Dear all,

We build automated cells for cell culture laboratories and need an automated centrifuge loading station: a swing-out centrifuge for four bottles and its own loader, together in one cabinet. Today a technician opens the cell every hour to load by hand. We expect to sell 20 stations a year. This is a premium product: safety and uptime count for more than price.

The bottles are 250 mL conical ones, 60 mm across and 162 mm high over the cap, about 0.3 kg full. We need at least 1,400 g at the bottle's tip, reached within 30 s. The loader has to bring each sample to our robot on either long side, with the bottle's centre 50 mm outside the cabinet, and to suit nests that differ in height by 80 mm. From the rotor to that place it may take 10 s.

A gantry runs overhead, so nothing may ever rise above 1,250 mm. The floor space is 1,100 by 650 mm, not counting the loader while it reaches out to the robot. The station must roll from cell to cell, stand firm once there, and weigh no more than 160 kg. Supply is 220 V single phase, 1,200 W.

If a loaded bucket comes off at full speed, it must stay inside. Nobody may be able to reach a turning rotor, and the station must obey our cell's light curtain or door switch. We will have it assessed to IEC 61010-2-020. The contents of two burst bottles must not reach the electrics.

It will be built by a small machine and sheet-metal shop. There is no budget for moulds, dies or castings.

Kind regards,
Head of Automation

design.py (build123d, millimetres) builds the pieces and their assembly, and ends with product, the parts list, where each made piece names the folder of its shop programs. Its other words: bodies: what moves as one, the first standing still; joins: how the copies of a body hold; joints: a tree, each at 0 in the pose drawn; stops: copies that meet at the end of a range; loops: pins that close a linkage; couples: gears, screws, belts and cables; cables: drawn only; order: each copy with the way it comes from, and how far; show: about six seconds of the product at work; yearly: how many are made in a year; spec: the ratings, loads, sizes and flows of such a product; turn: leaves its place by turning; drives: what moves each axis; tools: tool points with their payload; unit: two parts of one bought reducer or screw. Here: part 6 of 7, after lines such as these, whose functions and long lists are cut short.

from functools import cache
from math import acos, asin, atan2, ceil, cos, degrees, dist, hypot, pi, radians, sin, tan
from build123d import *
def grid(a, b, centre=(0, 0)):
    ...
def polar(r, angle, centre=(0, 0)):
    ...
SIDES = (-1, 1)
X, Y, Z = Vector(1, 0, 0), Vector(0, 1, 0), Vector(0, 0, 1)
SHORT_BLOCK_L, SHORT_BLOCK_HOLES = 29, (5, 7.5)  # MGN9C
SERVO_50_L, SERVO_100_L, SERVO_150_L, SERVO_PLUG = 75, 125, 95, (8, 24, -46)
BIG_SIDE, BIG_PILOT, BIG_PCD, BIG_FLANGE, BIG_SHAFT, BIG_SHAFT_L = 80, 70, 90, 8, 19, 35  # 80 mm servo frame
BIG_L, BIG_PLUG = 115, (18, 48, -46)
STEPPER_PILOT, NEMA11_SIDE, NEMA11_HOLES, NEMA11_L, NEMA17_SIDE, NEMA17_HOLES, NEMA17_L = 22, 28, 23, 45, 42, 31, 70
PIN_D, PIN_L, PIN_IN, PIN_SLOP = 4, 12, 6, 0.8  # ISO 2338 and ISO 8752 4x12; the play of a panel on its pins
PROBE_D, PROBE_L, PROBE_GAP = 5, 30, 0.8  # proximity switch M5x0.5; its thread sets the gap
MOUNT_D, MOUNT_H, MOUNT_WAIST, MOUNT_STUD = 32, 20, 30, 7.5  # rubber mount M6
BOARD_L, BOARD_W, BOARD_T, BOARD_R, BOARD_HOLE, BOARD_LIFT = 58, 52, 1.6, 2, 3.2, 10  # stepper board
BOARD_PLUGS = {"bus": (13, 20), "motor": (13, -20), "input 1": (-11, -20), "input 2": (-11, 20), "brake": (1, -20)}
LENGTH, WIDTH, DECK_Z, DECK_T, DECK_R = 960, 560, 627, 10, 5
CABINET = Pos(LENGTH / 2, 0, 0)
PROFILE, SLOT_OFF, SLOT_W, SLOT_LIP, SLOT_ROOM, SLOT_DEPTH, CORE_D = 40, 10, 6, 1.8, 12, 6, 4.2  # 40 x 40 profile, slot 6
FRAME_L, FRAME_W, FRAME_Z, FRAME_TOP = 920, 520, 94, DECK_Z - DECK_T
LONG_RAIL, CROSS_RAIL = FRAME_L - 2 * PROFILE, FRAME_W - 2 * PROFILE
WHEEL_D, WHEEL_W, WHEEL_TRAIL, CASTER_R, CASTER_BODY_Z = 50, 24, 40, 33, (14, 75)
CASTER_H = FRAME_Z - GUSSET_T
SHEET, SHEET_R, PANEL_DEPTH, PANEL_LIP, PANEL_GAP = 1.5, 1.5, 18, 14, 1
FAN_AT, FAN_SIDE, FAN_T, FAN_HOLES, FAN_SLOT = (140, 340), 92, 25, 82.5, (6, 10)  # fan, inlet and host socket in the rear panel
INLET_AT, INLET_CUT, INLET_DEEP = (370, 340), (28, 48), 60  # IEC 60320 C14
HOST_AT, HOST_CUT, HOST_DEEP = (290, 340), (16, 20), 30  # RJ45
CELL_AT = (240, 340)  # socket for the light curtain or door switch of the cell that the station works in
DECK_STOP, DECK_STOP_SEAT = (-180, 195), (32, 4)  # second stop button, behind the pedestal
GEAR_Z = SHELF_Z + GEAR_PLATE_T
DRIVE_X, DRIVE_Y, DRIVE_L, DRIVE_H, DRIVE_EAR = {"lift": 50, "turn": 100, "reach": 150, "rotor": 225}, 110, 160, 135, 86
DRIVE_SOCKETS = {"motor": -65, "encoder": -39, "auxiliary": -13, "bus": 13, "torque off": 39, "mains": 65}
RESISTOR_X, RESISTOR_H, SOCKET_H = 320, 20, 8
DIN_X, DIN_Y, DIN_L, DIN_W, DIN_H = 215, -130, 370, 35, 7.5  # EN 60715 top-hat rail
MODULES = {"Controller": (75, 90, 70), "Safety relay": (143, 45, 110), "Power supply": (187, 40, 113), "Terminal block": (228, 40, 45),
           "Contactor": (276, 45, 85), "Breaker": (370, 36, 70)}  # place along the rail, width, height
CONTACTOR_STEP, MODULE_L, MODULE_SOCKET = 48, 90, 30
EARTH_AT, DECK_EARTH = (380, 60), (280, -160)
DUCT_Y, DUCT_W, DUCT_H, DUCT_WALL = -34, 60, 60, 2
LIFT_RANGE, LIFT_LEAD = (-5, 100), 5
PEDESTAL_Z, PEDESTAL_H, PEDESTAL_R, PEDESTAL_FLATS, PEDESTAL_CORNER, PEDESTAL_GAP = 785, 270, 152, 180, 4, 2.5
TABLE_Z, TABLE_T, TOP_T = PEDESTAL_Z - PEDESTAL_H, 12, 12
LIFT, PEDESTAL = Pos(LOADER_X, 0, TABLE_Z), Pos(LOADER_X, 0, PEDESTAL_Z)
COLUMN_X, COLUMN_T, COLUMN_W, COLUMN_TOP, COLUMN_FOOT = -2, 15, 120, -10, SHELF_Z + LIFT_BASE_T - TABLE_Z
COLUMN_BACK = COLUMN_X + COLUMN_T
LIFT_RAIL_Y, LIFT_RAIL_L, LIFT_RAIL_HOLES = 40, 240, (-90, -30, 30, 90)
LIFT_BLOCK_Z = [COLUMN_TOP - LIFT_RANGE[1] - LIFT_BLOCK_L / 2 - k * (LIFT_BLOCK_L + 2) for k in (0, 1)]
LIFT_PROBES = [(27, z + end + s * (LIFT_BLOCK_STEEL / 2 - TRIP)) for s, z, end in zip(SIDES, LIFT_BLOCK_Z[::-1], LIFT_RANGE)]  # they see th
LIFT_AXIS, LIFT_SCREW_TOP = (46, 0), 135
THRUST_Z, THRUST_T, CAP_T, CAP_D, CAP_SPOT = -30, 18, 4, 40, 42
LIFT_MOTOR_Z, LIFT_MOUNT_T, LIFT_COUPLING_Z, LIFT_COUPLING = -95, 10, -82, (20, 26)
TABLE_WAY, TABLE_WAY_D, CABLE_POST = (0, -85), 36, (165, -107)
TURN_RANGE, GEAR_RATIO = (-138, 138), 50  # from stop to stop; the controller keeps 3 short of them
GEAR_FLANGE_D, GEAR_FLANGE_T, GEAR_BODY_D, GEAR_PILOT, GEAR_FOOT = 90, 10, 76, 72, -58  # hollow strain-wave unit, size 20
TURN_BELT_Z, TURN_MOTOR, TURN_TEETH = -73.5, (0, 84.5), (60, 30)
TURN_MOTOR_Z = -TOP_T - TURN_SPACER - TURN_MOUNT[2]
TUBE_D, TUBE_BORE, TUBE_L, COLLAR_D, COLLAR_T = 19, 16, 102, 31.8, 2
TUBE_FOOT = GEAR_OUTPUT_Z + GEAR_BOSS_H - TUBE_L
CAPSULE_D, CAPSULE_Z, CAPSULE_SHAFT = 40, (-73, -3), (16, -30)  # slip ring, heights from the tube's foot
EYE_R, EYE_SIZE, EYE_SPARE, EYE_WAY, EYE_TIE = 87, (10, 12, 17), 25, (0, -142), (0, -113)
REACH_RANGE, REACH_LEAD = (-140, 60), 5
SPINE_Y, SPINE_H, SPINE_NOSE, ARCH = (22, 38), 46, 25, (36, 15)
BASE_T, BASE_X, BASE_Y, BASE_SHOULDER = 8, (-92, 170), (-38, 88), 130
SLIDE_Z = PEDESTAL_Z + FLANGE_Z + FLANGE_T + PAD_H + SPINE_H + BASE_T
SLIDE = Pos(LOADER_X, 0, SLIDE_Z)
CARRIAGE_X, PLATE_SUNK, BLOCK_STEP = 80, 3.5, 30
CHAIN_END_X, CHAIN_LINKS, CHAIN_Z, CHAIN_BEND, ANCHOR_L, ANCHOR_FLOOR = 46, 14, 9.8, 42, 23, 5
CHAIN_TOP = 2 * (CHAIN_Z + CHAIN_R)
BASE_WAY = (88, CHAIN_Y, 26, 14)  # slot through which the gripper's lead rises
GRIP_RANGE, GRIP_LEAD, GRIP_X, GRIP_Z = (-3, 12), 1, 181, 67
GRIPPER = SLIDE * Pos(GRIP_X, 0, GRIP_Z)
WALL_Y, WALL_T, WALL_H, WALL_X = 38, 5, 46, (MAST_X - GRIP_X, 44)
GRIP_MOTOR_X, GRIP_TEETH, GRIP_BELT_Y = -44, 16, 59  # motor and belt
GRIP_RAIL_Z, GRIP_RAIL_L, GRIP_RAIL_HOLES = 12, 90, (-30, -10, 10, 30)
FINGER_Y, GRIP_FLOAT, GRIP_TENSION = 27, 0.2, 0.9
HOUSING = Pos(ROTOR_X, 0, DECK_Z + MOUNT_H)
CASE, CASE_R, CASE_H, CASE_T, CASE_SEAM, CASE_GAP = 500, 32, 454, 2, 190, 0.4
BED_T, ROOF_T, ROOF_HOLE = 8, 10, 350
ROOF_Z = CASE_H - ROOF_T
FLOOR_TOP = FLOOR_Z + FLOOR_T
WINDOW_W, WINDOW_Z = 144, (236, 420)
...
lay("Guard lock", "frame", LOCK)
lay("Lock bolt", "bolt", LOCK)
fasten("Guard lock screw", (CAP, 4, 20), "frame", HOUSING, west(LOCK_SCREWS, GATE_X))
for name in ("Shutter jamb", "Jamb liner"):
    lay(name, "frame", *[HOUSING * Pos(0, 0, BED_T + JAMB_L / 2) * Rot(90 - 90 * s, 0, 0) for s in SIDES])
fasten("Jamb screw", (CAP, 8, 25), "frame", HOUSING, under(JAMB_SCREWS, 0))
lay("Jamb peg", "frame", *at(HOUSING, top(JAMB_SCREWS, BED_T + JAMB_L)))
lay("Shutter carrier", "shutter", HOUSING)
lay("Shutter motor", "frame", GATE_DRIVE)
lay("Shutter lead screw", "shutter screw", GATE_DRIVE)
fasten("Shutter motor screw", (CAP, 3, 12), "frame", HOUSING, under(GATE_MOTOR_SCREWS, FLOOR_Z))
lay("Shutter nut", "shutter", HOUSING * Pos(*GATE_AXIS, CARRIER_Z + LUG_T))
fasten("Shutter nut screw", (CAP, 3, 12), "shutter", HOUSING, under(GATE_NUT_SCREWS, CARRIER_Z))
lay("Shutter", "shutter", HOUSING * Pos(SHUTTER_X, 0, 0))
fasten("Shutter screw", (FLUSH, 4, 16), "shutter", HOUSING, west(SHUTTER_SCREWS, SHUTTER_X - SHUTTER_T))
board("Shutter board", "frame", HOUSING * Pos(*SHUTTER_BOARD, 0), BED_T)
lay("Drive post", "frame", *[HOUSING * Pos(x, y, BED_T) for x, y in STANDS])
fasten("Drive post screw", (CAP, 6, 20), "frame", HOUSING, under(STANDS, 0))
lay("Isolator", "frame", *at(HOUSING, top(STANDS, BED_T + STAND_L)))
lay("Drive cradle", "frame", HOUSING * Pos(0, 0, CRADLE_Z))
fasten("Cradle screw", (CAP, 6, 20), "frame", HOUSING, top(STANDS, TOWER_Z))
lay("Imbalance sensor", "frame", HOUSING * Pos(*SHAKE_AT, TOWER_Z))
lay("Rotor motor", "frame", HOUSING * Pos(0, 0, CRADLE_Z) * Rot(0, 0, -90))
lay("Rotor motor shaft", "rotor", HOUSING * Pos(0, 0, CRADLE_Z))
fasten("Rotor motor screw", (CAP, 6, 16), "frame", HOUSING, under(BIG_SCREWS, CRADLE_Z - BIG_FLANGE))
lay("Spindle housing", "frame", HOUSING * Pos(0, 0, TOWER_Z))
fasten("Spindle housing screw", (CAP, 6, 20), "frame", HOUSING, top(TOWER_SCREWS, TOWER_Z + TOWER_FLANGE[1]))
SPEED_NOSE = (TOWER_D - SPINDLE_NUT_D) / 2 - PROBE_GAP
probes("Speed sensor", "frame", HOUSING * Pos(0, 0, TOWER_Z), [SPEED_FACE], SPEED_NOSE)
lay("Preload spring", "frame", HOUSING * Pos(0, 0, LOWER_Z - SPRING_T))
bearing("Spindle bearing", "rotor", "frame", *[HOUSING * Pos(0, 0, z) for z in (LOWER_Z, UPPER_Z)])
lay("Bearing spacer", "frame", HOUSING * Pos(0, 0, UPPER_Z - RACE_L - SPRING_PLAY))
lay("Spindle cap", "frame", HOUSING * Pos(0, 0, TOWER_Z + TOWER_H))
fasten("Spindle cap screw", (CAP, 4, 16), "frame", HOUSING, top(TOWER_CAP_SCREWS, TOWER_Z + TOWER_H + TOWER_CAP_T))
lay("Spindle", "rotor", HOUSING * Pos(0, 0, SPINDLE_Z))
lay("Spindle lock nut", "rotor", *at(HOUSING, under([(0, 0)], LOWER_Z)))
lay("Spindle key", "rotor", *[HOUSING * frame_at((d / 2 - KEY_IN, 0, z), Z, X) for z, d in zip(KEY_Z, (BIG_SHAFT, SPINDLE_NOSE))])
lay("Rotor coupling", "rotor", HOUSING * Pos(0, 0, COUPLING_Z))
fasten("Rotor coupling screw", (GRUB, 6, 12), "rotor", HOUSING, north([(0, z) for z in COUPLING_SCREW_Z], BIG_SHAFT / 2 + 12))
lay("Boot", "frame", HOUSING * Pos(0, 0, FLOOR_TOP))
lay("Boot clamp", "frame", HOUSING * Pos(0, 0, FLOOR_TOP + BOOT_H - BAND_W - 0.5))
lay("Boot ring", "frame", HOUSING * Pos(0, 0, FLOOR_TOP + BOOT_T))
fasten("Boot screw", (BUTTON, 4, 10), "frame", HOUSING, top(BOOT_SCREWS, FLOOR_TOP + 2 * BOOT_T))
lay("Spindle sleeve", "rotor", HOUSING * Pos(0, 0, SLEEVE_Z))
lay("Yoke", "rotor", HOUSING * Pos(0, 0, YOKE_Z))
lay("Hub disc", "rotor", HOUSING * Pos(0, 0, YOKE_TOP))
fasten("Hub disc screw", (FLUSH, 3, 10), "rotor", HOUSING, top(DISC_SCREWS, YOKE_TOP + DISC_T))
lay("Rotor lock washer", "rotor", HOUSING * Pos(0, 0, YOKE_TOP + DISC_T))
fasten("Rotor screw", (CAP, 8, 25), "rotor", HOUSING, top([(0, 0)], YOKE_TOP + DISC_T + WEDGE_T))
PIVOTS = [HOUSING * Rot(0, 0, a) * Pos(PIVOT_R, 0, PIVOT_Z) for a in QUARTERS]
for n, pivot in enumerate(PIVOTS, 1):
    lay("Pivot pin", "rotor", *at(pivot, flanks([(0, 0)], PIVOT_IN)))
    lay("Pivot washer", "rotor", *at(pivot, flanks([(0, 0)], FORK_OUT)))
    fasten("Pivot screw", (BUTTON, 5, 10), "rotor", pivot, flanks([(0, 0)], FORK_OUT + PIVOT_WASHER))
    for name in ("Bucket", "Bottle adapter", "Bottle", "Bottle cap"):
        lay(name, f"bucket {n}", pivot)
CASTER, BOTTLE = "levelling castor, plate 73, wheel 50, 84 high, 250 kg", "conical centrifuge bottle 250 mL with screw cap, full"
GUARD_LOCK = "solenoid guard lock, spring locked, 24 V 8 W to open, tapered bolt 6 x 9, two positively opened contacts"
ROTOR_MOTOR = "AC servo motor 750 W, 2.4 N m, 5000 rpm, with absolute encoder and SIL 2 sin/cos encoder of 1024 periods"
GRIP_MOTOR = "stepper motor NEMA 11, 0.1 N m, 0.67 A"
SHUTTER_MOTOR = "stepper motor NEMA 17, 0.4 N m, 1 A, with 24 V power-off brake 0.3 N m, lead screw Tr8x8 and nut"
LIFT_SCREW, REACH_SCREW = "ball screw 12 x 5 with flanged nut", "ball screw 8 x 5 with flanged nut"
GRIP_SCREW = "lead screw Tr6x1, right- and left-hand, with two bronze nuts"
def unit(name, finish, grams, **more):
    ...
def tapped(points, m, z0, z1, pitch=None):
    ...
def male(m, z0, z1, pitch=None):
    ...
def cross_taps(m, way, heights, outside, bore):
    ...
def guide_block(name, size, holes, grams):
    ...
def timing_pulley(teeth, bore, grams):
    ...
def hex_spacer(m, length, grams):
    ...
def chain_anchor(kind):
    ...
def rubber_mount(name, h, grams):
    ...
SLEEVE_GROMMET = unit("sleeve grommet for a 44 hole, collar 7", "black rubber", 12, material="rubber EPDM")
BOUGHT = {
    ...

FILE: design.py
    "Reach belt": unit("timing belt GT2 160 x 6", "black rubber", 2, material="rubber"),
    "Chain link": unit("energy chain link 38 x 14, pitch 20, R28", "#38383c plastic", 5, material="PA6"),
    "Lower chain anchor": chain_anchor("pins"),
    "Upper chain anchor": chain_anchor("holes"),
    "Reach block": guide_block("MGN9C", 9, SHORT_BLOCK_HOLES, 16),
    "Reach ball nut": unit(REACH_SCREW, "steel", 50),
    "Gripper board spacer": hex_spacer(3, BOARD_LIFT, 2),
    "Bracket grommet": unit("cable grommet for a 12 hole", "black rubber", 0.5, material="rubber"),
    "Sensor grommet": unit("cable grommet for a 6 hole", "black rubber", 0.2, material="rubber"),
    "Grip bearing inner": {"bought": "BEARING 684"},
    "Grip bearing outer": {"bought": "BEARING 684"},
    "Grip lead screw": unit(GRIP_SCREW, "blackened steel", 20),
    "Grip screw pulley": timing_pulley(GRIP_TEETH, 4, 4),
    "Grip motor": unit(GRIP_MOTOR, "black paint", 137, threads=tapped(grid(NEMA11_HOLES / 2, NEMA11_HOLES / 2), 2.5, 0, -STEPPER_TAP)),
    "Grip motor shaft": unit(GRIP_MOTOR, "steel", 8),
    "Grip motor pulley": timing_pulley(GRIP_TEETH, 5, 4),
    "Grip belt": unit("timing belt GT2 120 x 6", "black rubber", 1.5, material="rubber"),
    "Grip rail": unit("linear ball guide rail MGN9 x 90", "steel", 34),
    "Finger sensor": unit("reflective photo sensor, 24 V 15 mA, range 6", "black plastic", 4),
    "Bucket sensor": unit("reflective photo sensor, 24 V 15 mA, range 30", "black plastic", 4),
    "Grip block": guide_block("MGN9C", 9, SHORT_BLOCK_HOLES, 16),
    "Grip nut": unit(GRIP_SCREW, "bronze", 6),
    "Base grommet": SLEEVE_GROMMET,
    "Vent grommet": SLEEVE_GROMMET,
    "Thermometer": unit("temperature sensor Pt100, M5, with thread sealant", "steel", 4, threads=male(PROBE_D, 0, PROBE_L, 0.5)),
    "Thermometer nut": {"bought": "ISO4035 M5x0.5"},
    "Foot": rubber_mount("rubber mount 32 x 20, 60 Shore A", MOUNT_H, 45),
    "Drum seal": unit("closed-cell silicone sponge strip 12 x 6, self-adhesive, cut to length", "#d85a1e plastic", 30, material="foam"),
    "Rim seal": unit("closed-cell silicone sponge strip 8 x 5, self-adhesive, cut to length", "#d85a1e plastic", 17, material="foam"),
    "Window seal": unit("lip seal profile 3 x 5, silicone with PTFE coat, 0.04 N/mm, cut to length", "grey plastic", 7, material="silicone"),
    "Mist filter": unit("demister pad, open-cell foam 20 ppi, cut to shape", "black plastic", 7, material="foam"),

    "Drain elbow": unit("stainless push-in swivel elbow M10x1 for an 8 tube, with sealing ring", "steel", 30, threads=male(DRAIN_D, 0, DRAIN_STUB, 1)),
    "Drain tube": unit("PTFE tube 8 x 6, cut to length", "white plastic", 2, material="PTFE"),
    "Drain coupling": unit("stainless self-closing bulkhead coupling M12x1, push-in for an 8 tube", "steel", 22, threads=male(DRAIN_PORT, 0, -DRAIN_SOCKET[1], 1)),
    "Drain nut": {"bought": "ISO4035 M12x1"},
    "Case pin": unit("slotted spring pin ISO 8752 4x12", "blackened steel", 0.8),
    "Clinch nut": {"bought": "CLINCH M4"},
    "Display": unit("snap-in touch display 4.3 inch, 24 V 5 W", "black plastic", 250, material="PC-ABS"),
    "Stop dish": unit("snap-in recessed dish for a 22 mm button, 96 across", "yellow plastic", 35, material="ABS"),
    "Stop button": unit("emergency stop button 22 mm, latching", "red plastic", 40, threads=male(STOP_D, 0, -16, 1)),
    "Stop contacts": unit("contact block 2 NC, 24 V 3 A, with ring nut", "black plastic", 45, threads=tapped([(0, 0)], STOP_D, 0, -16, 1)),
    "Guard lock": unit(GUARD_LOCK, "red plastic", 190, threads=tapped(LOCK_HOLES, 4, 0, -LOCK_TAP)),
    "Lock bolt": unit(GUARD_LOCK, "steel", 14),
    "Shutter switch": unit("inductive proximity sensor M5, 24 V 10 mA, range 1.5 on all metals", "steel", 4, threads=male(PROBE_D, 0, PROBE_L, 0.5)),
    "Shutter switch nut": {"bought": "ISO4035 M5x0.5"},
    "Jamb liner": unit("U-section wear strip 10 x 19, nylon with PTFE, friction 0.15, cut to length", "white plastic", 35, material="PA6"),
    "Jamb peg": unit("locating pin 10 x 6 with tapered nose, M8 shank and hexagon socket", "steel", 9, threads=male(8, 0, -PEG_SHANK)),
    "Shutter motor": unit(SHUTTER_MOTOR, "black paint", 430, threads=tapped(grid(NEMA17_HOLES / 2, NEMA17_HOLES / 2), 3, 0, -STEPPER_TAP)),
    "Shutter lead screw": unit(SHUTTER_MOTOR, "steel", 130),
    "Shutter nut": unit(SHUTTER_MOTOR, "brass", 12, threads=tapped(moved(GATE_NUT_SCREWS, (-GATE_AXIS[0], -GATE_AXIS[1])), 3, 0, GATE_NUT_FLANGE[1])),
    "Shutter board spacer": hex_spacer(3, BOARD_LIFT, 2),
    "Isolator": rubber_mount("waisted high-damping rubber mount 30 x 30, 35 N/mm axial, 6 N/mm shear, loss factor 0.3", ISOLATOR_H, 30),
    "Imbalance sensor": unit("vibration sensor 24 V, 4 to 20 mA, stud M6", "steel", 45, threads=male(6, 0, -8)),
    "Speed sensor": unit("inductive proximity sensor M5, 24 V 10 mA, range 1.5, 3 kHz", "steel", 4, threads=male(PROBE_D, 0, PROBE_L, 0.5)),
    "Speed sensor nut": {"bought": "ISO4035 M5x0.5"},
    "Rotor motor": unit(ROTOR_MOTOR, "black paint", 2460),
    "Rotor motor shaft": unit(ROTOR_MOTOR, "steel", 140),
    "Preload spring": unit("bearing preload wave spring for bore 52, free height 4, 280 N", "steel", 4, material="spring steel"),
    "Spindle bearing inner": {"bought": "BEARING 6205"},
    "Spindle bearing outer": {"bought": "BEARING 6205"},
    "Spindle lock nut": unit("bearing lock nut M25x1.5, self-locking, with two spanner flats", "blackened steel", 42, threads=tapped([(0, 0)], SPINDLE_SEAT, 0, 10, 1.5)),
    "Spindle key": unit("parallel key DIN 6885 A 6x6x16", "steel", 4),
    "Rotor coupling": unit("backlash-free steel disc coupling 45 x 50, bores 19 with keyway, 15 N m", "aluminium", 170, threads=cross_taps(6, Y, [z - COUPLING_Z for z in COUPLING_SCREW_Z], COUPLING[0] / 2, BIG_SHAFT / 2)),
    "Boot": unit("stepped motor boot 76 / 160, EPDM", "black rubber", 50, material="rubber EPDM"),
    "Boot clamp": unit("stainless ear clamp 80 x 5", "steel", 7),
    "Rotor lock washer": unit("wedge lock washers for M8, a glued pair", "steel", 2),
    "Pivot washer": unit("large washer ISO 7093 5.3 x 15 x 1.2, stainless", "steel", 1.5),
    "Bottle": unit(BOTTLE, "#c4c6d8 plastic", 285, material="PP", prop=True),
    "Bottle cap": unit(BOTTLE, "#c08848 plastic", 7, material="PP", prop=True),
    **{name: {"bought": f"{standard} M{m}x{length}"} for name, (standard, m, length) in SCREWS.items()},
}


def named(name, *numbers):
    """The copies of a piece: all, or those of the given numbers."""
    return [f"{name}-{n}" for n in numbers or range(1, len(COPIES[name]) + 1)]


def spot(datum, x=0, y=0, z=0):
    return (datum * Pos(x, y, z)).position


def way_of(datum, way):
    return (spot(datum, *way) - spot(datum)).normalized()


BODIES = {"frame": []}
for name, laid in COPIES.items():
    for n, (body, _) in enumerate(laid, 1):
        BODIES.setdefault(body, []).append(f"{name}-{n}")


def joint(name, kind, on, moves, datum, axis, **more):
    return {"name": name, "type": kind, "on": on, "moves": moves, "at": spot(datum), "axis": axis, **more}


def pressed(name, into):
    return [[a, b, "press"] for a, b in zip(named(name), into)]


def chain_bends(reach):
    turns = chain_turns(reach)
    return [b - a for a, b in zip([0, *turns], turns)]


def reached(reach):
    """The carriage at a place, and the chain rolled on with it; two of its links are left to close the loop."""
    return {"reach": reach, **{f"link {n}": now - drawn for n, (now, drawn) in enumerate(zip(chain_bends(reach), chain_bends(0)), 1) if n not in (8, 12)}}


WITHDRAWN, HEADROOM = reached(REACH_RANGE[0]), ROOF_Z - LID_T - PIVOT_Z - LID_CAP_Z[1]
JOINTS = [
    joint("lift", "slide", "frame", "pedestal", LIFT * Pos(COLUMN_X - 10, 0, LIFT_BLOCK_Z[0]), Z, range=LIFT_RANGE, after=WITHDRAWN),
    joint("lift screw", "hinge", "frame", "lift screw", LIFT_SPINDLE * Pos(0, 0, THRUST_Z - 7), Z),
    joint("turn", "hinge", "pedestal", "slide", PEDESTAL * Pos(0, 0, -TOP_T), Z, range=TURN_RANGE, after=WITHDRAWN),
    joint("turn input", "hinge", "pedestal", "turn input", PEDESTAL * Pos(0, 0, GEAR_FOOT + 10), Z),
    joint("turn motor", "hinge", "pedestal", "turn motor", TURN_DRIVE, Z),
    joint("reach", "slide", "slide", "carriage", SLIDE * Pos(CARRIAGE_X, 0, 5), X, range=REACH_RANGE),
    joint("reach screw", "hinge", "slide", "reach screw", REACH_SPINDLE * Pos(0, 0, REACH_LOCK_X + 5), X),
    joint("reach motor", "hinge", "slide", "reach motor", REACH_DRIVE, X),
    *[joint(f"link {n}", "hinge", f"link {n - 1}" if n > 1 else "slide", f"link {n}", place, Y, range=(-bend - (n > 1), CHAIN_BEND + 1 - bend), limp=True)
      for n, (place, bend) in enumerate(zip(LINKS, chain_bends(0)), 1)],
    joint("grip", "slide", "carriage", "near finger", GRIPPER * Pos(WALL_X[1] + 4, -FINGER_Y, GRIP_RAIL_Z), Y, range=GRIP_RANGE),
    joint("far grip", "slide", "carriage", "far finger", GRIPPER * Pos(WALL_X[1] + 4, FINGER_Y, GRIP_RAIL_Z), -Y, range=GRIP_RANGE),
    joint("grip screw", "hinge", "carriage", "grip screw", GRIP_SPINDLE * Pos(0, 0, WALL_Y + 2), Y),
    joint("grip motor", "hinge", "carriage", "grip motor", GRIP_DRIVE, Y),
    joint("shutter", "slide", "frame", "shutter", HOUSING * Pos(SHUTTER_X - SHUTTER_T / 2, 0, WINDOW_Z[0] / 2), Z, range=SHUTTER_RANGE, after=WITHDRAWN),
    joint("lock", "slide", "frame", "bolt", LOCK * Pos(0, 0, -8), -X, range=BOLT_RANGE, after={**WITHDRAWN, "shutter": SHUTTER_RANGE[1]}),
    joint("shutter screw", "hinge", "frame", "shutter screw", GATE_DRIVE, Z),
    joint("rotor", "hinge", "frame", "rotor", HOUSING * Pos(0, 0, UPPER_Z + 7), Z, after=WITHDRAWN),
    *[joint(f"swing {n}", "turn-slide", "rotor", f"bucket {n}", pivot, Z, about=way_of(pivot, -Y), range={"slide": (0, HEADROOM), "turn": (0, 90)}, slack=True, holds_by="load", after=WITHDRAWN)
      for n, pivot in enumerate(PIVOTS, 1)],
    *[joint(f"swivel {n}", "hinge", "frame", f"caster {n}", CABINET * Pos(x, y, KINGPIN_Z + 5), Z) for n, (x, y) in enumerate(CASTERS, 1)],
    *[joint(f"wheel {n}", "hinge", f"caster {n}", f"wheel {n}", CABINET * Pos(x - WHEEL_TRAIL, y, WHEEL_D / 2), Y) for n, (x, y) in enumerate(CASTERS, 1)],
]
JOINS = [
    *pressed("Panel pin", ["Deck-1"] * 8), *pressed("Case pin", ["Top plate-1"] * 8), *pressed("Spine pin", ["Turn flange-1"] * 2), *pressed("Earth nut", ["Rear panel-1"]),
    *pressed("Clinch nut", named("Case shell", 1, 1, 2, 2) + ["Window panel-1", "Display panel-1", "Display panel-1", "Window panel-1"]),
    *pressed("Spindle key", ["Spindle-1"] * 2), *pressed("Spindle bearing inner", ["Spindle-1"] * 2),
    *pressed("Column pin", ["Lift column-1"] * 6), *pressed("Saddle pin", ["Lift saddle-1"] * 4), *pressed("Reach rail pin", ["Slide base-1"] * 2),
    *pressed("Turn stop pin", ["Pedestal top-1"] * 2), *pressed("Turn dog", ["Turn flange-1"]), *pressed("Mast pin", ["Carriage plate-1"] * 2), *pressed("Deck grommet", ["Deck-1"]),
    *[[liner, jamb, "glue"] for liner, jamb in zip(named("Jamb liner"), named("Shutter jamb"))],  # toughened acrylic
    ["Grip bearing inner-2", "Grip lead screw-1", "press"], ["Reach bearing inner-3", "Reach ball screw-1", "press"],
    *[[handle, panel, "snap"] for handle, panel in zip(named("Handle"), named("End panel", 1, 1, 2, 2) + ["Rear panel-1"] * 2)],
    ["Mains inlet-1", "Rear panel-1", "snap"], ["Host socket-1", "Rear panel-1", "snap"], ["Cell guard socket-1", "Rear panel-1", "snap"],
    ["Display-1", "Display panel-1", "snap"], ["Stop dish-1", "Display panel-1", "snap"],
    *[[module, "DIN rail-1", "snap"] for name in MODULES for module in named(name)],
    *[[a, b, "glue"] for a, b in zip(named("Grip nut") + named("Grip bearing outer"), named("Nut link") + named("Bearing boss"))],  # retaining compound
    ["Slip ring rotor-1", "Cable tube-1", "clamp"],
    ["Cable tube-1", "Turn flange-1", "glue"],  # retaining compound
    ["Drum seal-1", "Chamber floor-1", "glue"], ["Rim seal-1", "Top plate-1", "glue"],  # self-adhesive
    ["Window seal-1", "Window frame-1", "glue"],  # silicone adhesive
    ["Boot clamp-1", "Boot-1", "clamp"], *[[tie, "Cable post-1", "tie"] for tie in named("Cable tie")],
    ["Seam strap-1", "Guard drum-1", "weld"],  # TIG, over the drum's butt seam
    *[[lug, "Guard drum-1", "weld"] for lug in named("Drum lug")],  # TIG fillet
    ["Window frame-1", "Guard drum-1", "weld"], ["Filter pocket-1", "Guard drum-1", "weld"],  # TIG, liquid-tight
    ["Mist filter-1", "Filter pocket-1", "rests"],
    ["Apron-1", "Window panel-1", "weld"],  # spot welded
    *[[f"{a}-{n}", f"{b}-{n}", "rests"] for n in range(1, 5) for a, b in (("Bottle adapter", "Bucket"), ("Bottle", "Bottle adapter"))],
]


def put(what, way, travel, **more):
    """One step. what: a piece's name for all its copies, a group's name, or a list of copies."""
    what = what if isinstance(what, list) else [what] if what[0] == "@" else named(what)
    return [{"put": what, "from": way, "travel": travel, **more}]


def first(what):
    return [{"put": [what]}]


def group(name, *steps):
    return [{"group": name, "steps": sum(steps, [])}]


def along_axis(name, *numbers, travel=None, sign=1):
    """Screws, pins and nuts come in along their own axes, a step for each direction."""
    ways = {}
    for copy in named(name, *numbers):
        way = way_of(COPIES[name][int(copy.rpartition("-")[2]) - 1][1], Z) * sign
        ways.setdefault(tuple(round(v, 3) for v in way), []).append(copy)
    return [step for way, alike in ways.items() for step in put(alike, way, travel or SCREWS[name][2] + 2)]


def rings(name, n, way, travel=20):
    return put([f"{name} inner-{n}", f"{name} outer-{n}"], way, travel)


def wound(name):
    return [{"put": named(name), "in_place": "wound"}]


def earthed(n, way):
    return put([f"Earth lock washer-{n}"], way, 10) + put([f"Earth terminal-{n}"], way, 10)


def both(*names):
    return [copy for name in names for copy in named(name)]


def rail_with_nuts(name, n):
    """A frame rail or upright, its slot nuts slid in from the end."""
    place = COPIES[name][n - 1][1]
    nuts = [f"Slot nut-{k}" for k, (_, nut) in enumerate(COPIES["Slot nut"], 1) if max(map(abs, tuple((place.inverse() * nut).position)[:2])) < PROFILE / 2 + 1]
    return group(f"{name} {n}", first(f"{name}-{n}"), put(nuts, way_of(place, Z), LONG_RAIL) if nuts else [])


FRAME_STEPS = [
    *[rail_with_nuts(name, n) for name in ("Long rail", "Cross rail") for n in range(1, 5)], *[rail_with_nuts("Upright", n) for n in (1, 2)],
    first("@Upright 1"), put(["@Long rail 1", "@Long rail 2"], X, 30), put(["@Upright 2"], X, 30),
    put([f"@Cross rail {n}" for n in range(1, 5)], Y, 30), put(named("Upright", 3, 4), Y, 30), put(["@Long rail 3", "@Long rail 4"], Y, 60), along_axis("Frame screw"),
    put("Caster plate", -Z, 20), put("Caster plate washer", -Z, 5), along_axis("Caster plate screw"),
    put("Floor sheet", -Z, 20), put("Floor sheet washer", -Z, 5), along_axis("Floor sheet screw"),
    *[put([f"Caster {part}-{n}" for part in ("top", "body", "foot", "wheel")], -Z, 20) for n in range(1, 5)], along_axis("Caster screw", travel=CASTER_H),
]
ELECTRICS_STEPS = [
    first("Electrical plate-1"), put(both("Loader drive", "Rotor drive", "Brake resistor", "DIN rail", "Wiring duct"), Z, 20), along_axis("Drive screw"), along_axis("DIN rail screw"),
    along_axis("Duct screw", travel=DUCT_H),
    put(both(*MODULES), Z, 20), earthed(1, Z), along_axis("Earth screw", 1),
]
TURN_STEPS = [
    first("Pedestal top-1"), put(both("Turn gear case", "Turn gear output", "Turn gear input"), -Z, 30), along_axis("Turn gear screw"),
    put("Turn gear pulley", -Z, 20), along_axis("Turn gear pulley screw", travel=12), put("Turn motor spacer", -Z, 10),
    group("turn drive", first("Turn motor mount-1"), put(both("Turn motor", "Turn motor shaft"), -Z, 30), along_axis("Turn motor screw"),
          put("Turn motor pulley", Z, 20), along_axis("Turn motor pulley screw", travel=12)),
    put("@turn drive", -Z, 30), along_axis("Turn mount screw"), wound("Turn belt"),
    put("Turn stop pin", Z, 12), put("Home vane", Z, 10), group("turn flange", first("Turn flange-1"), put("Turn dog", -Z, 10), put("Cable tube", -Z, 10)),
    put("@turn flange", Z, TUBE_L + 5), along_axis("Flange screw"), put("Spine pin", Z, 10), put("Lead clip", Z, 10), along_axis("Lead clip screw"),
    put("Turn sensor", Z, 10), along_axis("Turn sensor screw"),
    put("Slip ring spacer", -Z, 10), put(both("Slip ring rotor", "Slip ring stator"), -Z, 20), along_axis("Slip ring clamp screw", travel=24), along_axis("Torque arm screw"),
]
LIFT_STEPS = [
    first("Lift base-1"), put(both("Lift column", "Cable post"), Z, 20), along_axis("Column screw"), [{"put": named("Cable tie"), "in_place": "tied"}],
    put("Column rib", X, 20), along_axis("Rib screw"), along_axis("Rib foot screw"),
    along_axis("Column pin", travel=12), put("Lift rail", -X, 20), along_axis("Lift rail screw", travel=25), put("Lift switch", X, 25), put("Lift switch nut", X, 20),
    group("lift bearings", first("Lift bearing block-1"), rings("Lift bearing", 1, Z), rings("Lift bearing", 2, Z), put("Lift bearing cap", Z, 10), along_axis("Lift cap screw")),
    put("@lift bearings", X, 20), put("Lift motor mount", X, 20), along_axis("Bracket screw"),
    put("Lift block", Z, LIFT_RAIL_L), put("Lift buffer", Z, 10), along_axis("Buffer screw"),
    group("saddle", first("Lift saddle-1"), along_axis("Saddle pin", travel=10)), put("@saddle", -X, 20), along_axis("Saddle screw"),
]
PEDESTAL_STEPS = [
    group("lift table", first("Lift table-1"), put("Table grommet", Z, 16), put(both("Lift ball screw", "Lift ball nut"), -Z, 140), along_axis("Lift nut screw"),
          put("Screw sleeve", Z, LIFT_SCREW_TOP), along_axis("Sleeve screw"), put("Pedestal post", Z, 20), along_axis("Pedestal post screw")),
    put("@lift table", Z, 70), along_axis("Table screw"), put("Lift lock nut", -Z, 70), put("Lift coupling", -Z, 45),
    put(both("Lift motor", "Lift motor shaft"), -Z, 30), [{"put": named("Lift motor screw"), "path": [-Z * (SERVO_100_L + 10), X * 150]}],
    along_axis("Lift coupling screw", travel=12),
    group("turn unit", *TURN_STEPS), put("@turn unit", Z, 180), along_axis("Pedestal top screw"),
]
GRIPPER_STEPS = [
    first("Gripper motor plate-1"),
    *[group(f"boss {n}", first(f"Bearing boss-{n}"), rings("Grip bearing", n, -s * Y, 10)) for n, s in zip((1, 2), SIDES)],
    put("@boss 2", Y, 10), along_axis("Boss screw", 4, 5, 6), put(both("Grip motor", "Grip motor shaft"), -Y, 30), along_axis("Grip motor screw"),
    group("finger guide", first("Gripper bridge-1"), put("Grip rail", X, 10), along_axis("Grip rail screw", travel=12), put(["Grip block-1"], -Y, 40), put(["Grip block-2"], Y, 40)),
    put("@finger guide", X, 20), put("Tie bar", -Y, 10), along_axis("Bridge screw", 4, 5, 6),
    group("lead screw", [{"put": both("Grip lead screw", "Grip nut")}], put(["Nut link-1"], -Y, 30), put(["Nut link-2"], Y, 50)), put("@lead screw", -Y, 110),
    put("Gripper side plate", -Y, 20), put("Sensor grommet", -Y, 10), along_axis("Bridge screw", 1, 2, 3), put("@boss 1", -Y, 10), along_axis("Boss screw", 1, 2, 3),
    *[group(f"finger {n}", first(f"Finger-{n}"), put([f"Finger pad-{n}"], -s * Y, 12), along_axis("Pad screw", 2 * n - 1, 2 * n)) for n, s in zip((1, 2), SIDES)],
    put(["@finger 1", "@finger 2"], X, 20), along_axis("Finger screw"), put("Finger sensor", -Y, 10), put("Bucket sensor", -Z, 15), along_axis("Grip sensor screw"),
    put(both("Grip screw pulley", "Grip motor pulley"), Y, 20), along_axis("Grip screw pulley screw", travel=10), along_axis("Grip motor pulley screw", travel=10),
    wound("Grip belt"), put("Belt guard", Y, 25), along_axis("Guard screw"),
]
SLIDE_STEPS = [
    group("spine", first("Spine-1"), put("Reach switch", Y, 30), put("Reach switch nut", Y, 12)), put("@spine", Z, 20), along_axis("Spine screw", travel=60),
    group("slide base", first("Slide base-1"), put("Reach rail pin", Z, 10), put("Reach rail", Z, 10), along_axis("Reach rail screw", travel=14), put("Reach block", X, 130),
          put("Screw support", -Z, 10), along_axis("Support screw"),
          put("Chain guide", Z, 10), along_axis("Chain guide screw"), put("Withdrawn switch", -Z, 10), along_axis("Withdrawn switch screw"),
          put("Nut block", -Z, 25), group("carriage plate", first("Carriage plate-1"), put("Mast pin", Z, 10)),
          put("@carriage plate", Z, 10), along_axis("Carriage screw", travel=12), along_axis("Neck screw", travel=16),
          group("reach screw", [{"put": both("Reach ball screw", "Reach ball nut")}], rings("Reach bearing", 3, X, 10)), put("@reach screw", -X, 110), along_axis("Reach nut screw"),
          group("reach drive", first("End plate-1"), rings("Reach bearing", 1, X), rings("Reach bearing", 2, X), put("Bearing retainer", X, 10), along_axis("Retainer screw"),
                group("reach motor", [{"put": both("Reach motor", "Reach motor shaft")}], put("Reach motor pulley", -X, 20), along_axis("Reach motor pulley screw", travel=10)),
                put("@reach motor", X, 30), along_axis("Reach motor screw"), put("Reach motor washer", -X, 12), put("Reach motor nut", -X, 12)),
          put("@reach drive", -X, 100), along_axis("End plate screw"), put("Reach lock nut", -X, 25), put("Reach screw pulley", -X, 20),
          along_axis("Reach screw pulley screw", travel=10), wound("Reach belt"), put("Belt cover", -X, 35), along_axis("Belt cover screw"),
          put("Carriage mast", Z, 10), along_axis("Mast screw")),  # its foot covers the neck screws, which set the nut block in line with the screw
    put("@slide base", Z, 60), along_axis("Slide base screw", travel=18),
    put("Gripper board spacer", Z, 10), put(["Stepper board-1"], Z, 10), along_axis("Gripper board screw"), put("Carriage hood", -X, 80), along_axis("Hood screw"), along_axis("Hood top screw"),
    put(["Gripper spacer-1"], -Y, 10), put(["Gripper spacer-2"], Y, 10), group("gripper", *GRIPPER_STEPS), put("@gripper", X, 30), put("Gripper cheek", -Y, 10), along_axis("Gripper screw"),
    group("chain bracket", first("Chain bracket-1"), put("Bracket grommet", -Y, 10), put("Upper chain anchor", -Z, 10), along_axis("Upper anchor screw")),
    put("@chain bracket", Y, 20), along_axis("Chain bracket screw"), put("Lower chain anchor", Y, 50), along_axis("Lower anchor screw"),
    [{"put": [link], "in_place": "threaded"} for link in named("Chain link")],  # the chain comes snapped together, and is clipped into its anchors as one
]
SPINDLE_STEPS_IN = [
    first("Spindle housing-1"), put("Preload spring", Z, 110),
    group("spindle", first("Spindle-1"), rings("Spindle bearing", 1, -Z, 60), put("Bearing spacer", Z, 140), rings("Spindle bearing", 2, Z, 70), put("Spindle lock nut", -Z, 45), put(["Spindle key-1"], X, 10),
          put("Rotor coupling", -Z, 30), along_axis("Rotor coupling screw", 2)),
    put("@spindle", Z, 170), put("Spindle cap", Z, 50), along_axis("Spindle cap screw"), put("Spindle sleeve", Z, 50), put(["Spindle key-2"], X, 10),
    put("Drive cradle", -Z, 10), along_axis("Spindle housing screw"), put(both("Rotor motor", "Rotor motor shaft"), -Z, 40), along_axis("Rotor motor screw"),
    along_axis("Rotor coupling screw", 1, travel=32), put("Imbalance sensor", Z, 12), along_axis("Speed sensor", travel=22), along_axis("Speed sensor nut", travel=15),
]
CENTRIFUGE_STEPS = [
    first("Centrifuge base-1"), put("Base grommet", Z, 12), put("Drive post", Z, 10), along_axis("Drive post screw"), put("Isolator", Z, 10),
    group("rotor drive", *SPINDLE_STEPS_IN), put("@rotor drive", Z, 130), along_axis("Cradle screw"),
    put(named("Case post", 1, 2, 3, 4), Z, 10), along_axis("Case post screw"), along_axis("Case stud", travel=15),
    put("Shutter board spacer", Z, 10), put(["Stepper board-2"], Z, 10), along_axis("Shutter board screw"), earthed(2, Z), along_axis("Earth screw", 2),
    *[group(f"jamb {n}", first(f"Shutter jamb-{n}"), put([f"Jamb liner-{n}"], -s * Y, 22), put(named("Jamb peg", 2 * n - 1, 2 * n), Z, 20)) for n, s in zip((1, 2), SIDES)],
    put(["@jamb 1", "@jamb 2"], Z, 10), along_axis("Jamb screw"), put("Shutter", Z, JAMB_L + 10), put("Shutter carrier", Z, 20), along_axis("Shutter screw"),
    group("shutter post", first("Shutter post-1"), put(both("Guard lock", "Lock bolt"), X, 25), along_axis("Guard lock screw"), put("Shutter switch", X, 25), put("Shutter switch nut", X, 15)),
    put("@shutter post", Z, 10), along_axis("Shutter post screw"),
    group("chamber floor", first("Chamber floor-1"), put("Vent grommet", Z, 12), put("Drip tray", -Z, 10), along_axis("Tray screw"),
          put("Thermometer", -Z, 15), put("Thermometer nut", -Z, 22),
          put("Drain elbow", -Z, 10), put("Drain tube", X, 20), put("Drum seal", Z, 10)),
    put("@chamber floor", Z, 240), put(named("Case post", 5, 6, 7, 8), Z, 15),
    put(both("Shutter motor", "Shutter lead screw", "Shutter nut"), Z, 225), along_axis("Shutter motor screw"), along_axis("Shutter nut screw", travel=30),
    put("Boot", Z, 130), put("Boot clamp", Z, 130), put("Boot ring", Z, 130), along_axis("Boot screw"),
    group("yoke", first("Yoke-1"), along_axis("Pivot pin", travel=22, sign=-1), along_axis("Pivot washer", travel=5), along_axis("Pivot screw"),
          put("Hub disc", Z, 10), along_axis("Hub disc screw")),
    put("@yoke", Z, 30), put("Rotor lock washer", Z, 10), along_axis("Rotor screw"),
    *[[{"put": [f"Bucket-{n}"], "path": [Z * UNHOOK, way_of(pivot, X) * 55, Z * 120]}] for n, pivot in enumerate(PIVOTS, 1)], put("Bottle adapter", Z, 120),
    *[put([f"Bottle-{n}", f"Bottle cap-{n}"], Z, 120) for n in range(1, 5)],
    group("drum", first("Guard drum-1"), put("Seam strap", -(X + Y).normalized(), 10), put("Drum lug", -Z, 20), put("Window frame", -X, 20),
          put("Filter pocket", Vector(polar(1, TRAP_ANGLE)), 40), put("Window seal", -X, 10), put("Mist filter", Z, 60)),
    put("@drum", Z, 230), [{"put": named("Drum screw", *pair), "path": [-Z * 18, Y * (s * 150)]} for s, pair in zip(SIDES, ((3, 4), (1, 2)))],  # from the open sides, clear of the drip trays
    *[group(f"case shell {n}", first(f"Case shell-{n}"), put(named("Clinch nut", 2 * n - 1, 2 * n), Z, 10)) for n in (1, 2)],
    group("window panel", first("Window panel-1"), put("Apron", -X, 10), put(named("Clinch nut", 5, 8), Z, 10)),
    group("display panel", first("Display panel-1"), put(named("Clinch nut", 6, 7), Z, 10), put("Display", X, 40),
          put("Stop dish", X, 40), put(["Stop button-1"], X, 50), put(["Stop contacts-1"], -X, 20), put("Drain coupling", X, 25), put("Drain nut", -X, 22)),
    put("@window panel", -X, 40), put("@display panel", X, 90), put("@case shell 1", -Y, 70), put("@case shell 2", Y, 70), along_axis("Case screw"),
    group("top", first("Top plate-1"), put("Case pin", -Z, 12), put("Rim seal", -Z, 10), put("Window lid", -Z, 10), along_axis("Lid screw")), put("@top", Z, 20), along_axis("Top plate screw"),
    put("Foot", -Z, 10),
]


def hung(name, out):
    """A panel comes in low, and is lifted onto its pins."""
    return [{"put": [name], "path": [-Z * (PIN_L - PIN_IN + 1), out * 90]}]


def from_the_sides(name, lift):
    """Screws inside the frame are brought in through its open sides."""
    return [{"put": [copy for copy, (_, place) in zip(named(name), COPIES[name]) if s * place.position.Y > 0], "path": [lift, Y * (s * 90)]} for s in SIDES]


ORDER = sum([
    *FRAME_STEPS,
    group("electrics", *ELECTRICS_STEPS), [{"put": ["@electrics"], "path": [Z * 15, -Y * WIDTH]}], from_the_sides("Electrical plate screw", Z * 12),
    group("lift", *LIFT_STEPS), [{"put": ["@lift"], "path": [Z * 15, -Y * WIDTH]}], from_the_sides("Lift base screw", Z * 18),
    [{"put": named("Inlet guard"), "path": [Z * 250, Y * 60, -X * LENGTH]}], put("Inlet guard washer", Y, 5), along_axis("Inlet guard screw"), *PEDESTAL_STEPS,
    group("deck", first("Deck-1"), put("Panel pin", -Z, 10), put("Deck grommet", Z, 14), earthed(3, -Z), along_axis("Earth screw", 3),
          put(["Stop button-2"], Z, 20), put(["Stop contacts-2"], -Z, 20)), put("@deck", Z, 220), along_axis("Deck screw", travel=18),
    put("Pedestal shell", Z, 320), put("Shell cleat", -Z, 10), put("Cleat washer", -Z, 5), along_axis("Cleat screw"), along_axis("Shell screw"), *SLIDE_STEPS,
    group("centrifuge", *CENTRIFUGE_STEPS), [{"put": ["@centrifuge"], "path": [Z * 2, X * 320]}], from_the_sides("Foot screw", -Z * 60),
    *[group(f"end panel {n}", first(f"End panel-{n}"), put(named("Handle", 2 * n - 1, 2 * n), s * X, 30)) for n, s in zip((1, 2), SIDES)],
    group("rear panel", first("Rear panel-1"), put(named("Handle", 5, 6) + both("Mains inlet", "Host socket", "Cell guard socket"), Y, 70), put("Fan", -Y, 10), along_axis("Fan screw"),
          put("Earth nut", -Y, 10), earthed(4, -Y), along_axis("Panel earth screw")),
    hung("Side panel-1", -Y), hung("@rear panel", Y), hung("@end panel 1", -X), hung("@end panel 2", X), put("Panel washer", -Z, 5), along_axis("Panel screw"),
], [])

# ---------------------------------------------------------------- wiring
# 220 V, 6 A: inlet with fuse and filter -> breaker C10 -> two contactors in series -> terminals -> four servo drives (1.5 mm2, 0.75 mm2 to the loader's).
# 24 V, 5 A: power supply behind the breaker -> controller 0.4 A with the display 0.2 A, fan 0.1 A, safety relay with contactor coils 0.5 A and guard lock 0.35 A;
#   in the safety relay's leads to the drives, their logic and the lift brake 1.1 A; through the controller's plugs, switched by the safety relay, two stepper boards of 0.8 A each.
# Earth: inlet -> stud on the rear panel, and inlet -> stud on the electrical plate -> terminals and drives -> studs on deck and centrifuge base;
#   frame and panels through serrated slot nuts and contact washers; each servo through the earth core of its power lead.
# Lift, turn, reach: a loader drive each (5.9 A peak), with a power lead of 0.5 mm2 (the lift's has the brake's pair too) and an encoder lead.
# Rotor: the rotor drive (17 A peak), with a power lead of 1.5 mm2, an encoder lead and the brake resistor.
# The five leads to the slide end on both sides of the slip ring under the hollow axis (the reach motor's on its 250 V ways), so none moves inside the pedestal.
# Grip motor (set to 0.35 A), the open-finger sensor and the bucket sensor: stepper board 1, on a 24 V and RS-485 lead through the hollow axis and the chain.
# Shutter motor (set to 0.6 A), its brake (0.15 A) and its two position switches: stepper board 2, on a like lead. The brake holds the shutter whenever it stands.
# Lift switches (down, up), turn sensor, reach switch (at the bucket), imbalance sensor and thermometer (stops a run at 40 C): inputs of the controller.
# Withdrawn switch: the lift drive's torque limit input, which the controller reads over the bus. Only while it is covered has the lift its full force.
# Safety relay, hard-wired, every input and output in two channels; no program of the controller or the boards has a part in it:
#   inputs: the two stop buttons, the cell's light curtain or door switch, the guard lock's two contacts, the rotor motor's sin/cos encoder on a lead of its own,
#   and the speed sensor on the spindle, which shows a broken coupling;
#   outputs: safe torque off of the rotor drive, safe torque off of the three loader drives, the two contactors, the guard lock's solenoid.
#   Unless the bolt lies in the shut shutter, the rotor has no torque while the cell's guard is open, and with the guard shut it loses its torque above 10 rpm.
#   A wrong command at peak torque then ends at 30 rpm and 0.3 J, and the drive's dynamic brake stops the rotor.
#   The bolt is drawn only when both encoder and sensor have stood still for 2 s with the torque off, and stays thrown without power.
#   Above 2,650 rpm, or if encoder and sensor disagree or the encoder's signal fails, the rotor loses its torque and the bolt stays thrown.
#   A stop button calls the drives' own quick stop, then takes their torque off and drops both contactors; the cell's guard does so for loader and boards.
BEND = 3.6  # a cable's bend radius over its diameter
POWER, SIGNAL, PLAIN, EARTH = "#d06818 plastic", "grey plastic", "black rubber", "green plastic"
NEAR, FAR, LOOP_X, LOOP_Z = 1, -1, 105, -190
PLUG_H, MOTOR_PLUG_H = 7, 6  # sockets of the stepper board: JST XH, and JST PH for the motor
TUBE_END, CAPSULE_END = PEDESTAL_Z + TUBE_FOOT - SLIDE_Z, PEDESTAL_H + TUBE_FOOT + CAPSULE_Z[0]
CABLES = []
LANES = iter([(DUCT_Y + y, z) for z in range(9, DUCT_H, 8) for y in range(-20, 21, 8)])


def cable(d, finish, *runs):
    """Each run is a body and the corners of the cable's way on it; between two runs the cable hangs free."""
    through = []
    for body, points in runs:
        ways = [(b - a).normalized() for a, b in zip(points, points[1:])]
        through.append([body, points[0], ways[0]])
        for corner, before, after in zip(points[1:], ways, ways[1:]):
            back = BEND * d * tan(radians(before.get_angle(after)) / 2)
            through += [[body, corner - before * back, before], [body, corner + after * back, after]]
        through.append([body, points[-1], ways[-1]])
    CABLES.append({"d": d, "finish": finish, "through": through})


def on(datum, *points):
    return [spot(datum, *p) for p in points]


def drive_socket(axis, name, x=0):
    return DRIVE_X[axis] + x, DRIVE_Y + DRIVE_SOCKETS[name], DRIVE_H + SOCKET_H


def module_socket(name, side, x=0):
    return MODULES[name][0] + x, DIN_Y + side * MODULE_SOCKET, MODULES[name][2] + SOCKET_H


def board_plug(centre, floor, name, rise):
    """A plug of a stepper board, and the corner above it."""
    x, y = moved([BOARD_PLUGS[name]], centre)[0]
    return [(x, y, floor + BOARD_LIFT + BOARD_T + (MOTOR_PLUG_H if name == "motor" else PLUG_H)), (x, y, rise)]


def jumper(d, finish, a, b, rise=0):
    z = max(a[2], b[2]) + (BEND + 1) * d + rise
    cable(d, finish, ("frame", on(ELECTRICS, a, (*a[:2], z), (*b[:2], z), b)))


def into_duct(socket, d, lane):
    x, y, z = socket
    over = max(z, DUCT_H) + BEND * d + abs(y - DUCT_Y) / 4
    return on(ELECTRICS, socket, (x, y, over), (x, lane[0], over), (x, *lane))


def ducted(d, finish, a, b):
    lane = next(LANES)
    cable(d, finish, ("frame", into_duct(a, d, lane) + into_duct(b, d, lane)[::-1]))


def up_from_duct(socket, d, x, z):
    lane = next(LANES)
    return into_duct(socket, d, lane) + on(ELECTRICS, (x, *lane), (x, lane[0], z))


def past_duct(socket, d, x):
    """Out of the duct's end, as far as x from the lift's axis."""
    lane = next(LANES)
    return into_duct(socket, d, lane) + on(LIFT, (x, lane[0], GEAR_Z + lane[1] - TABLE_Z))


def to_column(d, finish, socket, x, *way):
    cable(d, finish, ("frame", past_duct(socket, d, x) + on(LIFT, (x, *way[0][1:]), *way)))


def to_centrifuge(lead, finish, socket, *way):
    (x, y), d = moved([BED_WAY], BED_PLACES[lead])[0], BED_LEADS[lead]
    cable(d, finish, ("frame", up_from_duct(socket, d, ROTOR_ON_DECK[0] + x, 280) + on(HOUSING, (x, y, -110), (x, y, way[0][2]), *way)))


def in_bundle(place):
    """A lead's offset in the bundle that rises through the lift table, and the height at which it turns off."""
    dx, dy = polar(10, 45 * place)
    return dx, dy, 55 - dy


def to_pedestal(d, finish, socket, place, way):
    """Up the cable post, through a hanging loop and up through the lift table."""
    dx, dy, z = in_bundle(place)
    x, y, over = CABLE_POST[0] + dx, TABLE_WAY[1] + dy, LOOP_Z + 75 + dx
    hanging = past_duct(socket, d, x) + on(LIFT, (x, y, LOOP_Z - 110), (x, y, over), (LOOP_X - dx, y, over), (LOOP_X - dx, y, LOOP_Z))
    cable(d, finish, ("frame", hanging), ("pedestal", on(LIFT, (dx, y, LOOP_Z - sum(LIFT_RANGE) / 2), (dx, y, z), *way)))


def to_slide(d, finish, socket, place, bore, z, way, *runs):
    """One lead to the slip ring's stator, and one from its rotor up the hollow axis and out through the clip at height z."""
    dx, dy, turn_z = in_bundle(place)
    to_pedestal(d, finish, socket, place, [(dx, dy, turn_z), (dx, dy, CAPSULE_END)])
    cable(d, finish, ("slide", on(SLIDE, (*bore, TUBE_END), (*bore, z), *way)), *runs)


def servo_plug(datum, side, plug=SERVO_PLUG):
    return tuple(spot(datum, side * plug[0], *plug[1:]))


# mains and earth
BREAKER, INLET_Y, PANEL_UNIT_Z = module_socket("Breaker", NEAR), WIDTH / 2 - INLET_DEEP, INLET_AT[1] - GEAR_Z

cable(7, PLAIN, ("frame", on(ELECTRICS, BREAKER, (*BREAKER[:2], PANEL_UNIT_Z), (BREAKER[0], INLET_Y, PANEL_UNIT_Z))))
cable(3, EARTH, ("frame", on(ELECTRICS * Pos(EARTH_AT[0], 0, 0), (0, INLET_Y, PANEL_UNIT_Z - 14), (0, 20, PANEL_UNIT_Z - 14), (0, 20, 2.5), (0, EARTH_AT[1] - 16, 2.5))))
cable(3, EARTH, ("frame", on(PANEL_STUD, (16, 0, 4.5), (40, 0, 4.5), (40, 0, 90)) + on(ELECTRICS, *[(INLET_AT[0] - 8, y, PANEL_UNIT_Z - 14) for y in (INLET_Y - 31.5, INLET_Y)])))
jumper(6, PLAIN, module_socket("Breaker", FAR), module_socket("Contactor", FAR, CONTACTOR_STEP))
jumper(6, PLAIN, module_socket("Contactor", NEAR, CONTACTOR_STEP), module_socket("Contactor", NEAR))
jumper(6, PLAIN, module_socket("Contactor", FAR), module_socket("Terminal block", FAR))
jumper(5, PLAIN, module_socket("Breaker", FAR, 10), module_socket("Power supply", FAR), 12)
for k, axis in enumerate(("lift", "turn", "reach")):
    ducted(5, PLAIN, module_socket("Terminal block", NEAR, 6 * k - 15), drive_socket(axis, "mains", 9))
jumper(7, PLAIN, module_socket("Terminal block", NEAR, 8), drive_socket("rotor", "mains", 9), 45)
jumper(5, POWER, drive_socket("rotor", "auxiliary", 9), (RESISTOR_X, DRIVE_Y, RESISTOR_H))

# 24 V, the stop circuit and the bus
FAN_FEED = module_socket("Power supply", NEAR)
cable(2.5, PLAIN, ("frame", on(ELECTRICS, FAN_FEED, (*FAN_FEED[:2], FAN_AT[1] + 30 - GEAR_Z), (FAN_FEED[0], WIDTH / 2 - SHEET - FAN_T, FAN_AT[1] + 30 - GEAR_Z))))
jumper(3, PLAIN, module_socket("Power supply", NEAR, -8), module_socket("Safety relay", NEAR, 18))
jumper(4, PLAIN, module_socket("Power supply", NEAR, -15), module_socket("Controller", NEAR, 38), 8)
jumper(3, SIGNAL, module_socket("Safety relay", FAR, -18), module_socket("Controller", FAR, 30))
for k in (0, 1):
    ducted(3, PLAIN, module_socket("Safety relay", NEAR, 12 - 5 * k), module_socket("Contactor", NEAR, k * CONTACTOR_STEP + 14))
ducted(5, SIGNAL, module_socket("Controller", NEAR, 22), drive_socket("lift", "bus", -6))
for a, b in zip(DRIVE_X, list(DRIVE_X)[1:]):
    jumper(5, SIGNAL, drive_socket(a, "bus", 6), drive_socket(b, "bus", -6))
ducted(5, PLAIN, module_socket("Safety relay", NEAR, 1), drive_socket("rotor", "torque off"))
ducted(5, PLAIN, module_socket("Safety relay", NEAR, -5), drive_socket("lift", "torque off", -6))
for a, b in (("lift", "turn"), ("turn", "reach")):
    jumper(5, PLAIN, drive_socket(a, "torque off", 6), drive_socket(b, "torque off", -6))
for socket, (x, z) in ((module_socket("Controller", NEAR, 10), HOST_AT), (module_socket("Safety relay", NEAR, -11), CELL_AT)):
    cable(5, SIGNAL, ("frame", up_from_duct(socket, 5, x, PANEL_UNIT_Z) + on(CABINET, (x, WIDTH / 2 - HOST_DEEP, z))))
STOP_PLUG = (DECK_STOP[0] - LOADER_ON_DECK[0], DECK_STOP[1], FRAME_TOP + DECK_STOP_SEAT[1] - STOP_DEEP - TABLE_Z)
to_column(4, PLAIN, module_socket("Safety relay", NEAR, -17), 262, (*STOP_PLUG[:2], 0), STOP_PLUG)

# centrifuge
SHAKE_TOP = TOWER_Z + SHAKE_H
for lead, finish, socket, s, z in (("motor", POWER, drive_socket("rotor", "motor", -9), 1, 54), ("encoder", SIGNAL, drive_socket("rotor", "encoder"), -1, 42),
                                   ("safe encoder", SIGNAL, module_socket("Safety relay", FAR, -8), 0, 30)):
    x, y, plug_z = servo_plug(Pos(0, 0, CRADLE_Z) * Rot(0, 0, -90), s, BIG_PLUG)
    to_centrifuge(lead, finish, socket, (x, y, z), (x, y, plug_z))
to_centrifuge("earth", EARTH, module_socket("Terminal block", NEAR, 16), *[(BED_EARTH[0], BED_EARTH[1] + y, BED_T + z) for y, z in ((60, 24), (32, 2.5), (16, 2.5))])
cable(3, EARTH, ("frame", up_from_duct(module_socket("Terminal block", FAR, 14), 3, DECK_EARTH[0], 280)
                 + on(CABINET * Pos(*DECK_EARTH, FRAME_TOP), (0, 36, -110), (0, 36, -3), (0, 16, -3))))
to_centrifuge("stop", PLAIN, module_socket("Safety relay", FAR, 18), *[(CASE / 2 - DISH_DEEP - 33, STOP_AT[0], STOP_AT[1] - z) for z in (65, 20)])
to_centrifuge("display", SIGNAL, module_socket("Controller", NEAR, -2), (170, *SCREEN_AT), (CASE / 2 - SCREEN_DEEP, *SCREEN_AT))
to_centrifuge("shake", PLAIN, module_socket("Controller", NEAR, -14), (*SHAKE_AT, SHAKE_TOP + 23), (*SHAKE_AT, SHAKE_TOP))
to_centrifuge("board", PLAIN, module_socket("Controller", NEAR, -26), (BED_WAY[0], SHUTTER_BOARD[1] + 20, 70), *board_plug(SHUTTER_BOARD, BED_T, "bus", 70)[::-1])
to_centrifuge("thermometer", PLAIN, module_socket("Controller", FAR, 20), *[(*THERMOMETER, FLOOR_TOP + THERMOMETER_IN - PROBE_L - z) for z in (30, 0)])
LOCK_PLUG = (GATE_X + GATE_T + LOCK_SIZE[2] / 2, LOCK_AT[0], LOCK_AT[1] + LOCK_TOP - LOCK_SIZE[0])
to_centrifuge("lock", PLAIN, module_socket("Safety relay", FAR, 8), (100, -120, 64), (LOCK_PLUG[0], -120, 64), (*LOCK_PLUG[:2], 64), LOCK_PLUG)
to_centrifuge("spindle", PLAIN, module_socket("Safety relay", FAR), *[(*polar(TOWER_D / 2 - SPEED_NOSE + PROBE_L + r, SPEED_ANGLE), SPEED_Z) for r in (30, 0)])
GATE_PLUG = (GATE_AXIS[0] + NEMA17_SIDE / 2 + 2.5, GATE_AXIS[1] + 8, FLOOR_TOP + NEMA17_L - 4.5)
cable(3, PLAIN, ("frame", on(HOUSING, *board_plug(SHUTTER_BOARD, BED_T, "motor", 85), (*GATE_WAY, 130), (*GATE_WAY, GATE_PLUG[2]), (GATE_PLUG[0], GATE_WAY[1], GATE_PLUG[2]), GATE_PLUG)))
BRAKE_WAY, BRAKE_PLUG = (GATE_WAY[0] + 3.5, GATE_WAY[1]), (GATE_PLUG[0], GATE_AXIS[1], FLOOR_TOP + NEMA17_L)
cable(2, PLAIN, ("frame", on(HOUSING, *board_plug(SHUTTER_BOARD, BED_T, "brake", 100), (*BRAKE_WAY, 150), *[(*p, BRAKE_PLUG[2] + 16) for p in (BRAKE_WAY, BRAKE_PLUG[:2])], BRAKE_PLUG)))
for name, (y, z), rise in zip(("input 1", "input 2"), GATE_PROBES, (50, 140)):
    cable(2.2, PLAIN, ("frame", on(HOUSING, *board_plug(SHUTTER_BOARD, BED_T, name, rise), (-175, y, z), (GATE_X + GATE_T - GATE_PROBE_NOSE + PROBE_L, y, z))))

# lift and turn
SERVO_LEADS = [(-1, 6, POWER, "motor"), (1, 4.5, SIGNAL, "encoder")]
for s, d, finish, name in SERVO_LEADS:
    x, y, z = servo_plug(Pos(*LIFT_AXIS, LIFT_MOTOR_Z), s)
    to_column(d, finish, drive_socket("lift", name, 3 * s), 250 + 5 * s, (x, y, z - 32 + 8 * s), (x, y, z))
    x, y, z = servo_plug(Pos(*TURN_MOTOR, PEDESTAL_H + TURN_MOTOR_Z), s)
    to_pedestal(d, finish, drive_socket("turn", name, 3 * s), 2 - s, [(x, y, in_bundle(2 - s)[2]), (x, y, z)])
for k, (y, z) in enumerate(LIFT_PROBES):
    to_column(2.2, PLAIN, module_socket("Controller", FAR, 12 * k - 38), 225 + 8 * k, (COLUMN_BACK - LIFT_PROBE_NOSE + PROBE_L, y, z))
to_pedestal(2, PLAIN, module_socket("Controller", FAR, -14), 6, [(*EYE_WAY, 130), (*EYE_WAY, PEDESTAL_H + 8), (0, -EYE_R - EYE_SIZE[1] / 2, PEDESTAL_H + 8)])

# reach and grip
for s, d, finish, name in SERVO_LEADS:
    x, y, z = servo_plug(SLIDE.inverse() * REACH_DRIVE, s)
    to_slide(d, finish, drive_socket("reach", name, 3 * s), 2 + 2 * s, (3 * s, -3.6), -50, [(3 * s, 45, -50), (4 * s, y, z), (x, y, z)])
PROBE_BACK, SWITCH_Z = SPINE_Y[1] - REACH_PROBE_NOSE + PROBE_L, -BASE_T - LOOK_SIZE[2] / 2
to_slide(2.2, PLAIN, module_socket("Controller", FAR, 10), 7, (4.6, 3), -55, [(4.6, PROBE_BACK + 10, -55), *[(REACH_PROBE[0], PROBE_BACK + y, REACH_PROBE[1]) for y in (10, 0)]])
to_slide(2.2, PLAIN, drive_socket("lift", "auxiliary", 9), 5, (-4.6, 3), -55,
         [(-4.6, WITHDRAWN_AT[1], -55), *[(x, WITHDRAWN_AT[1], SWITCH_Z) for x in (-30, WITHDRAWN_AT[0] + LOOK_SIZE[0] / 2)]])
RISE_X, UPPER_RUN = BASE_WAY[0] + 6, CHAIN_TOP - CHAIN_Z
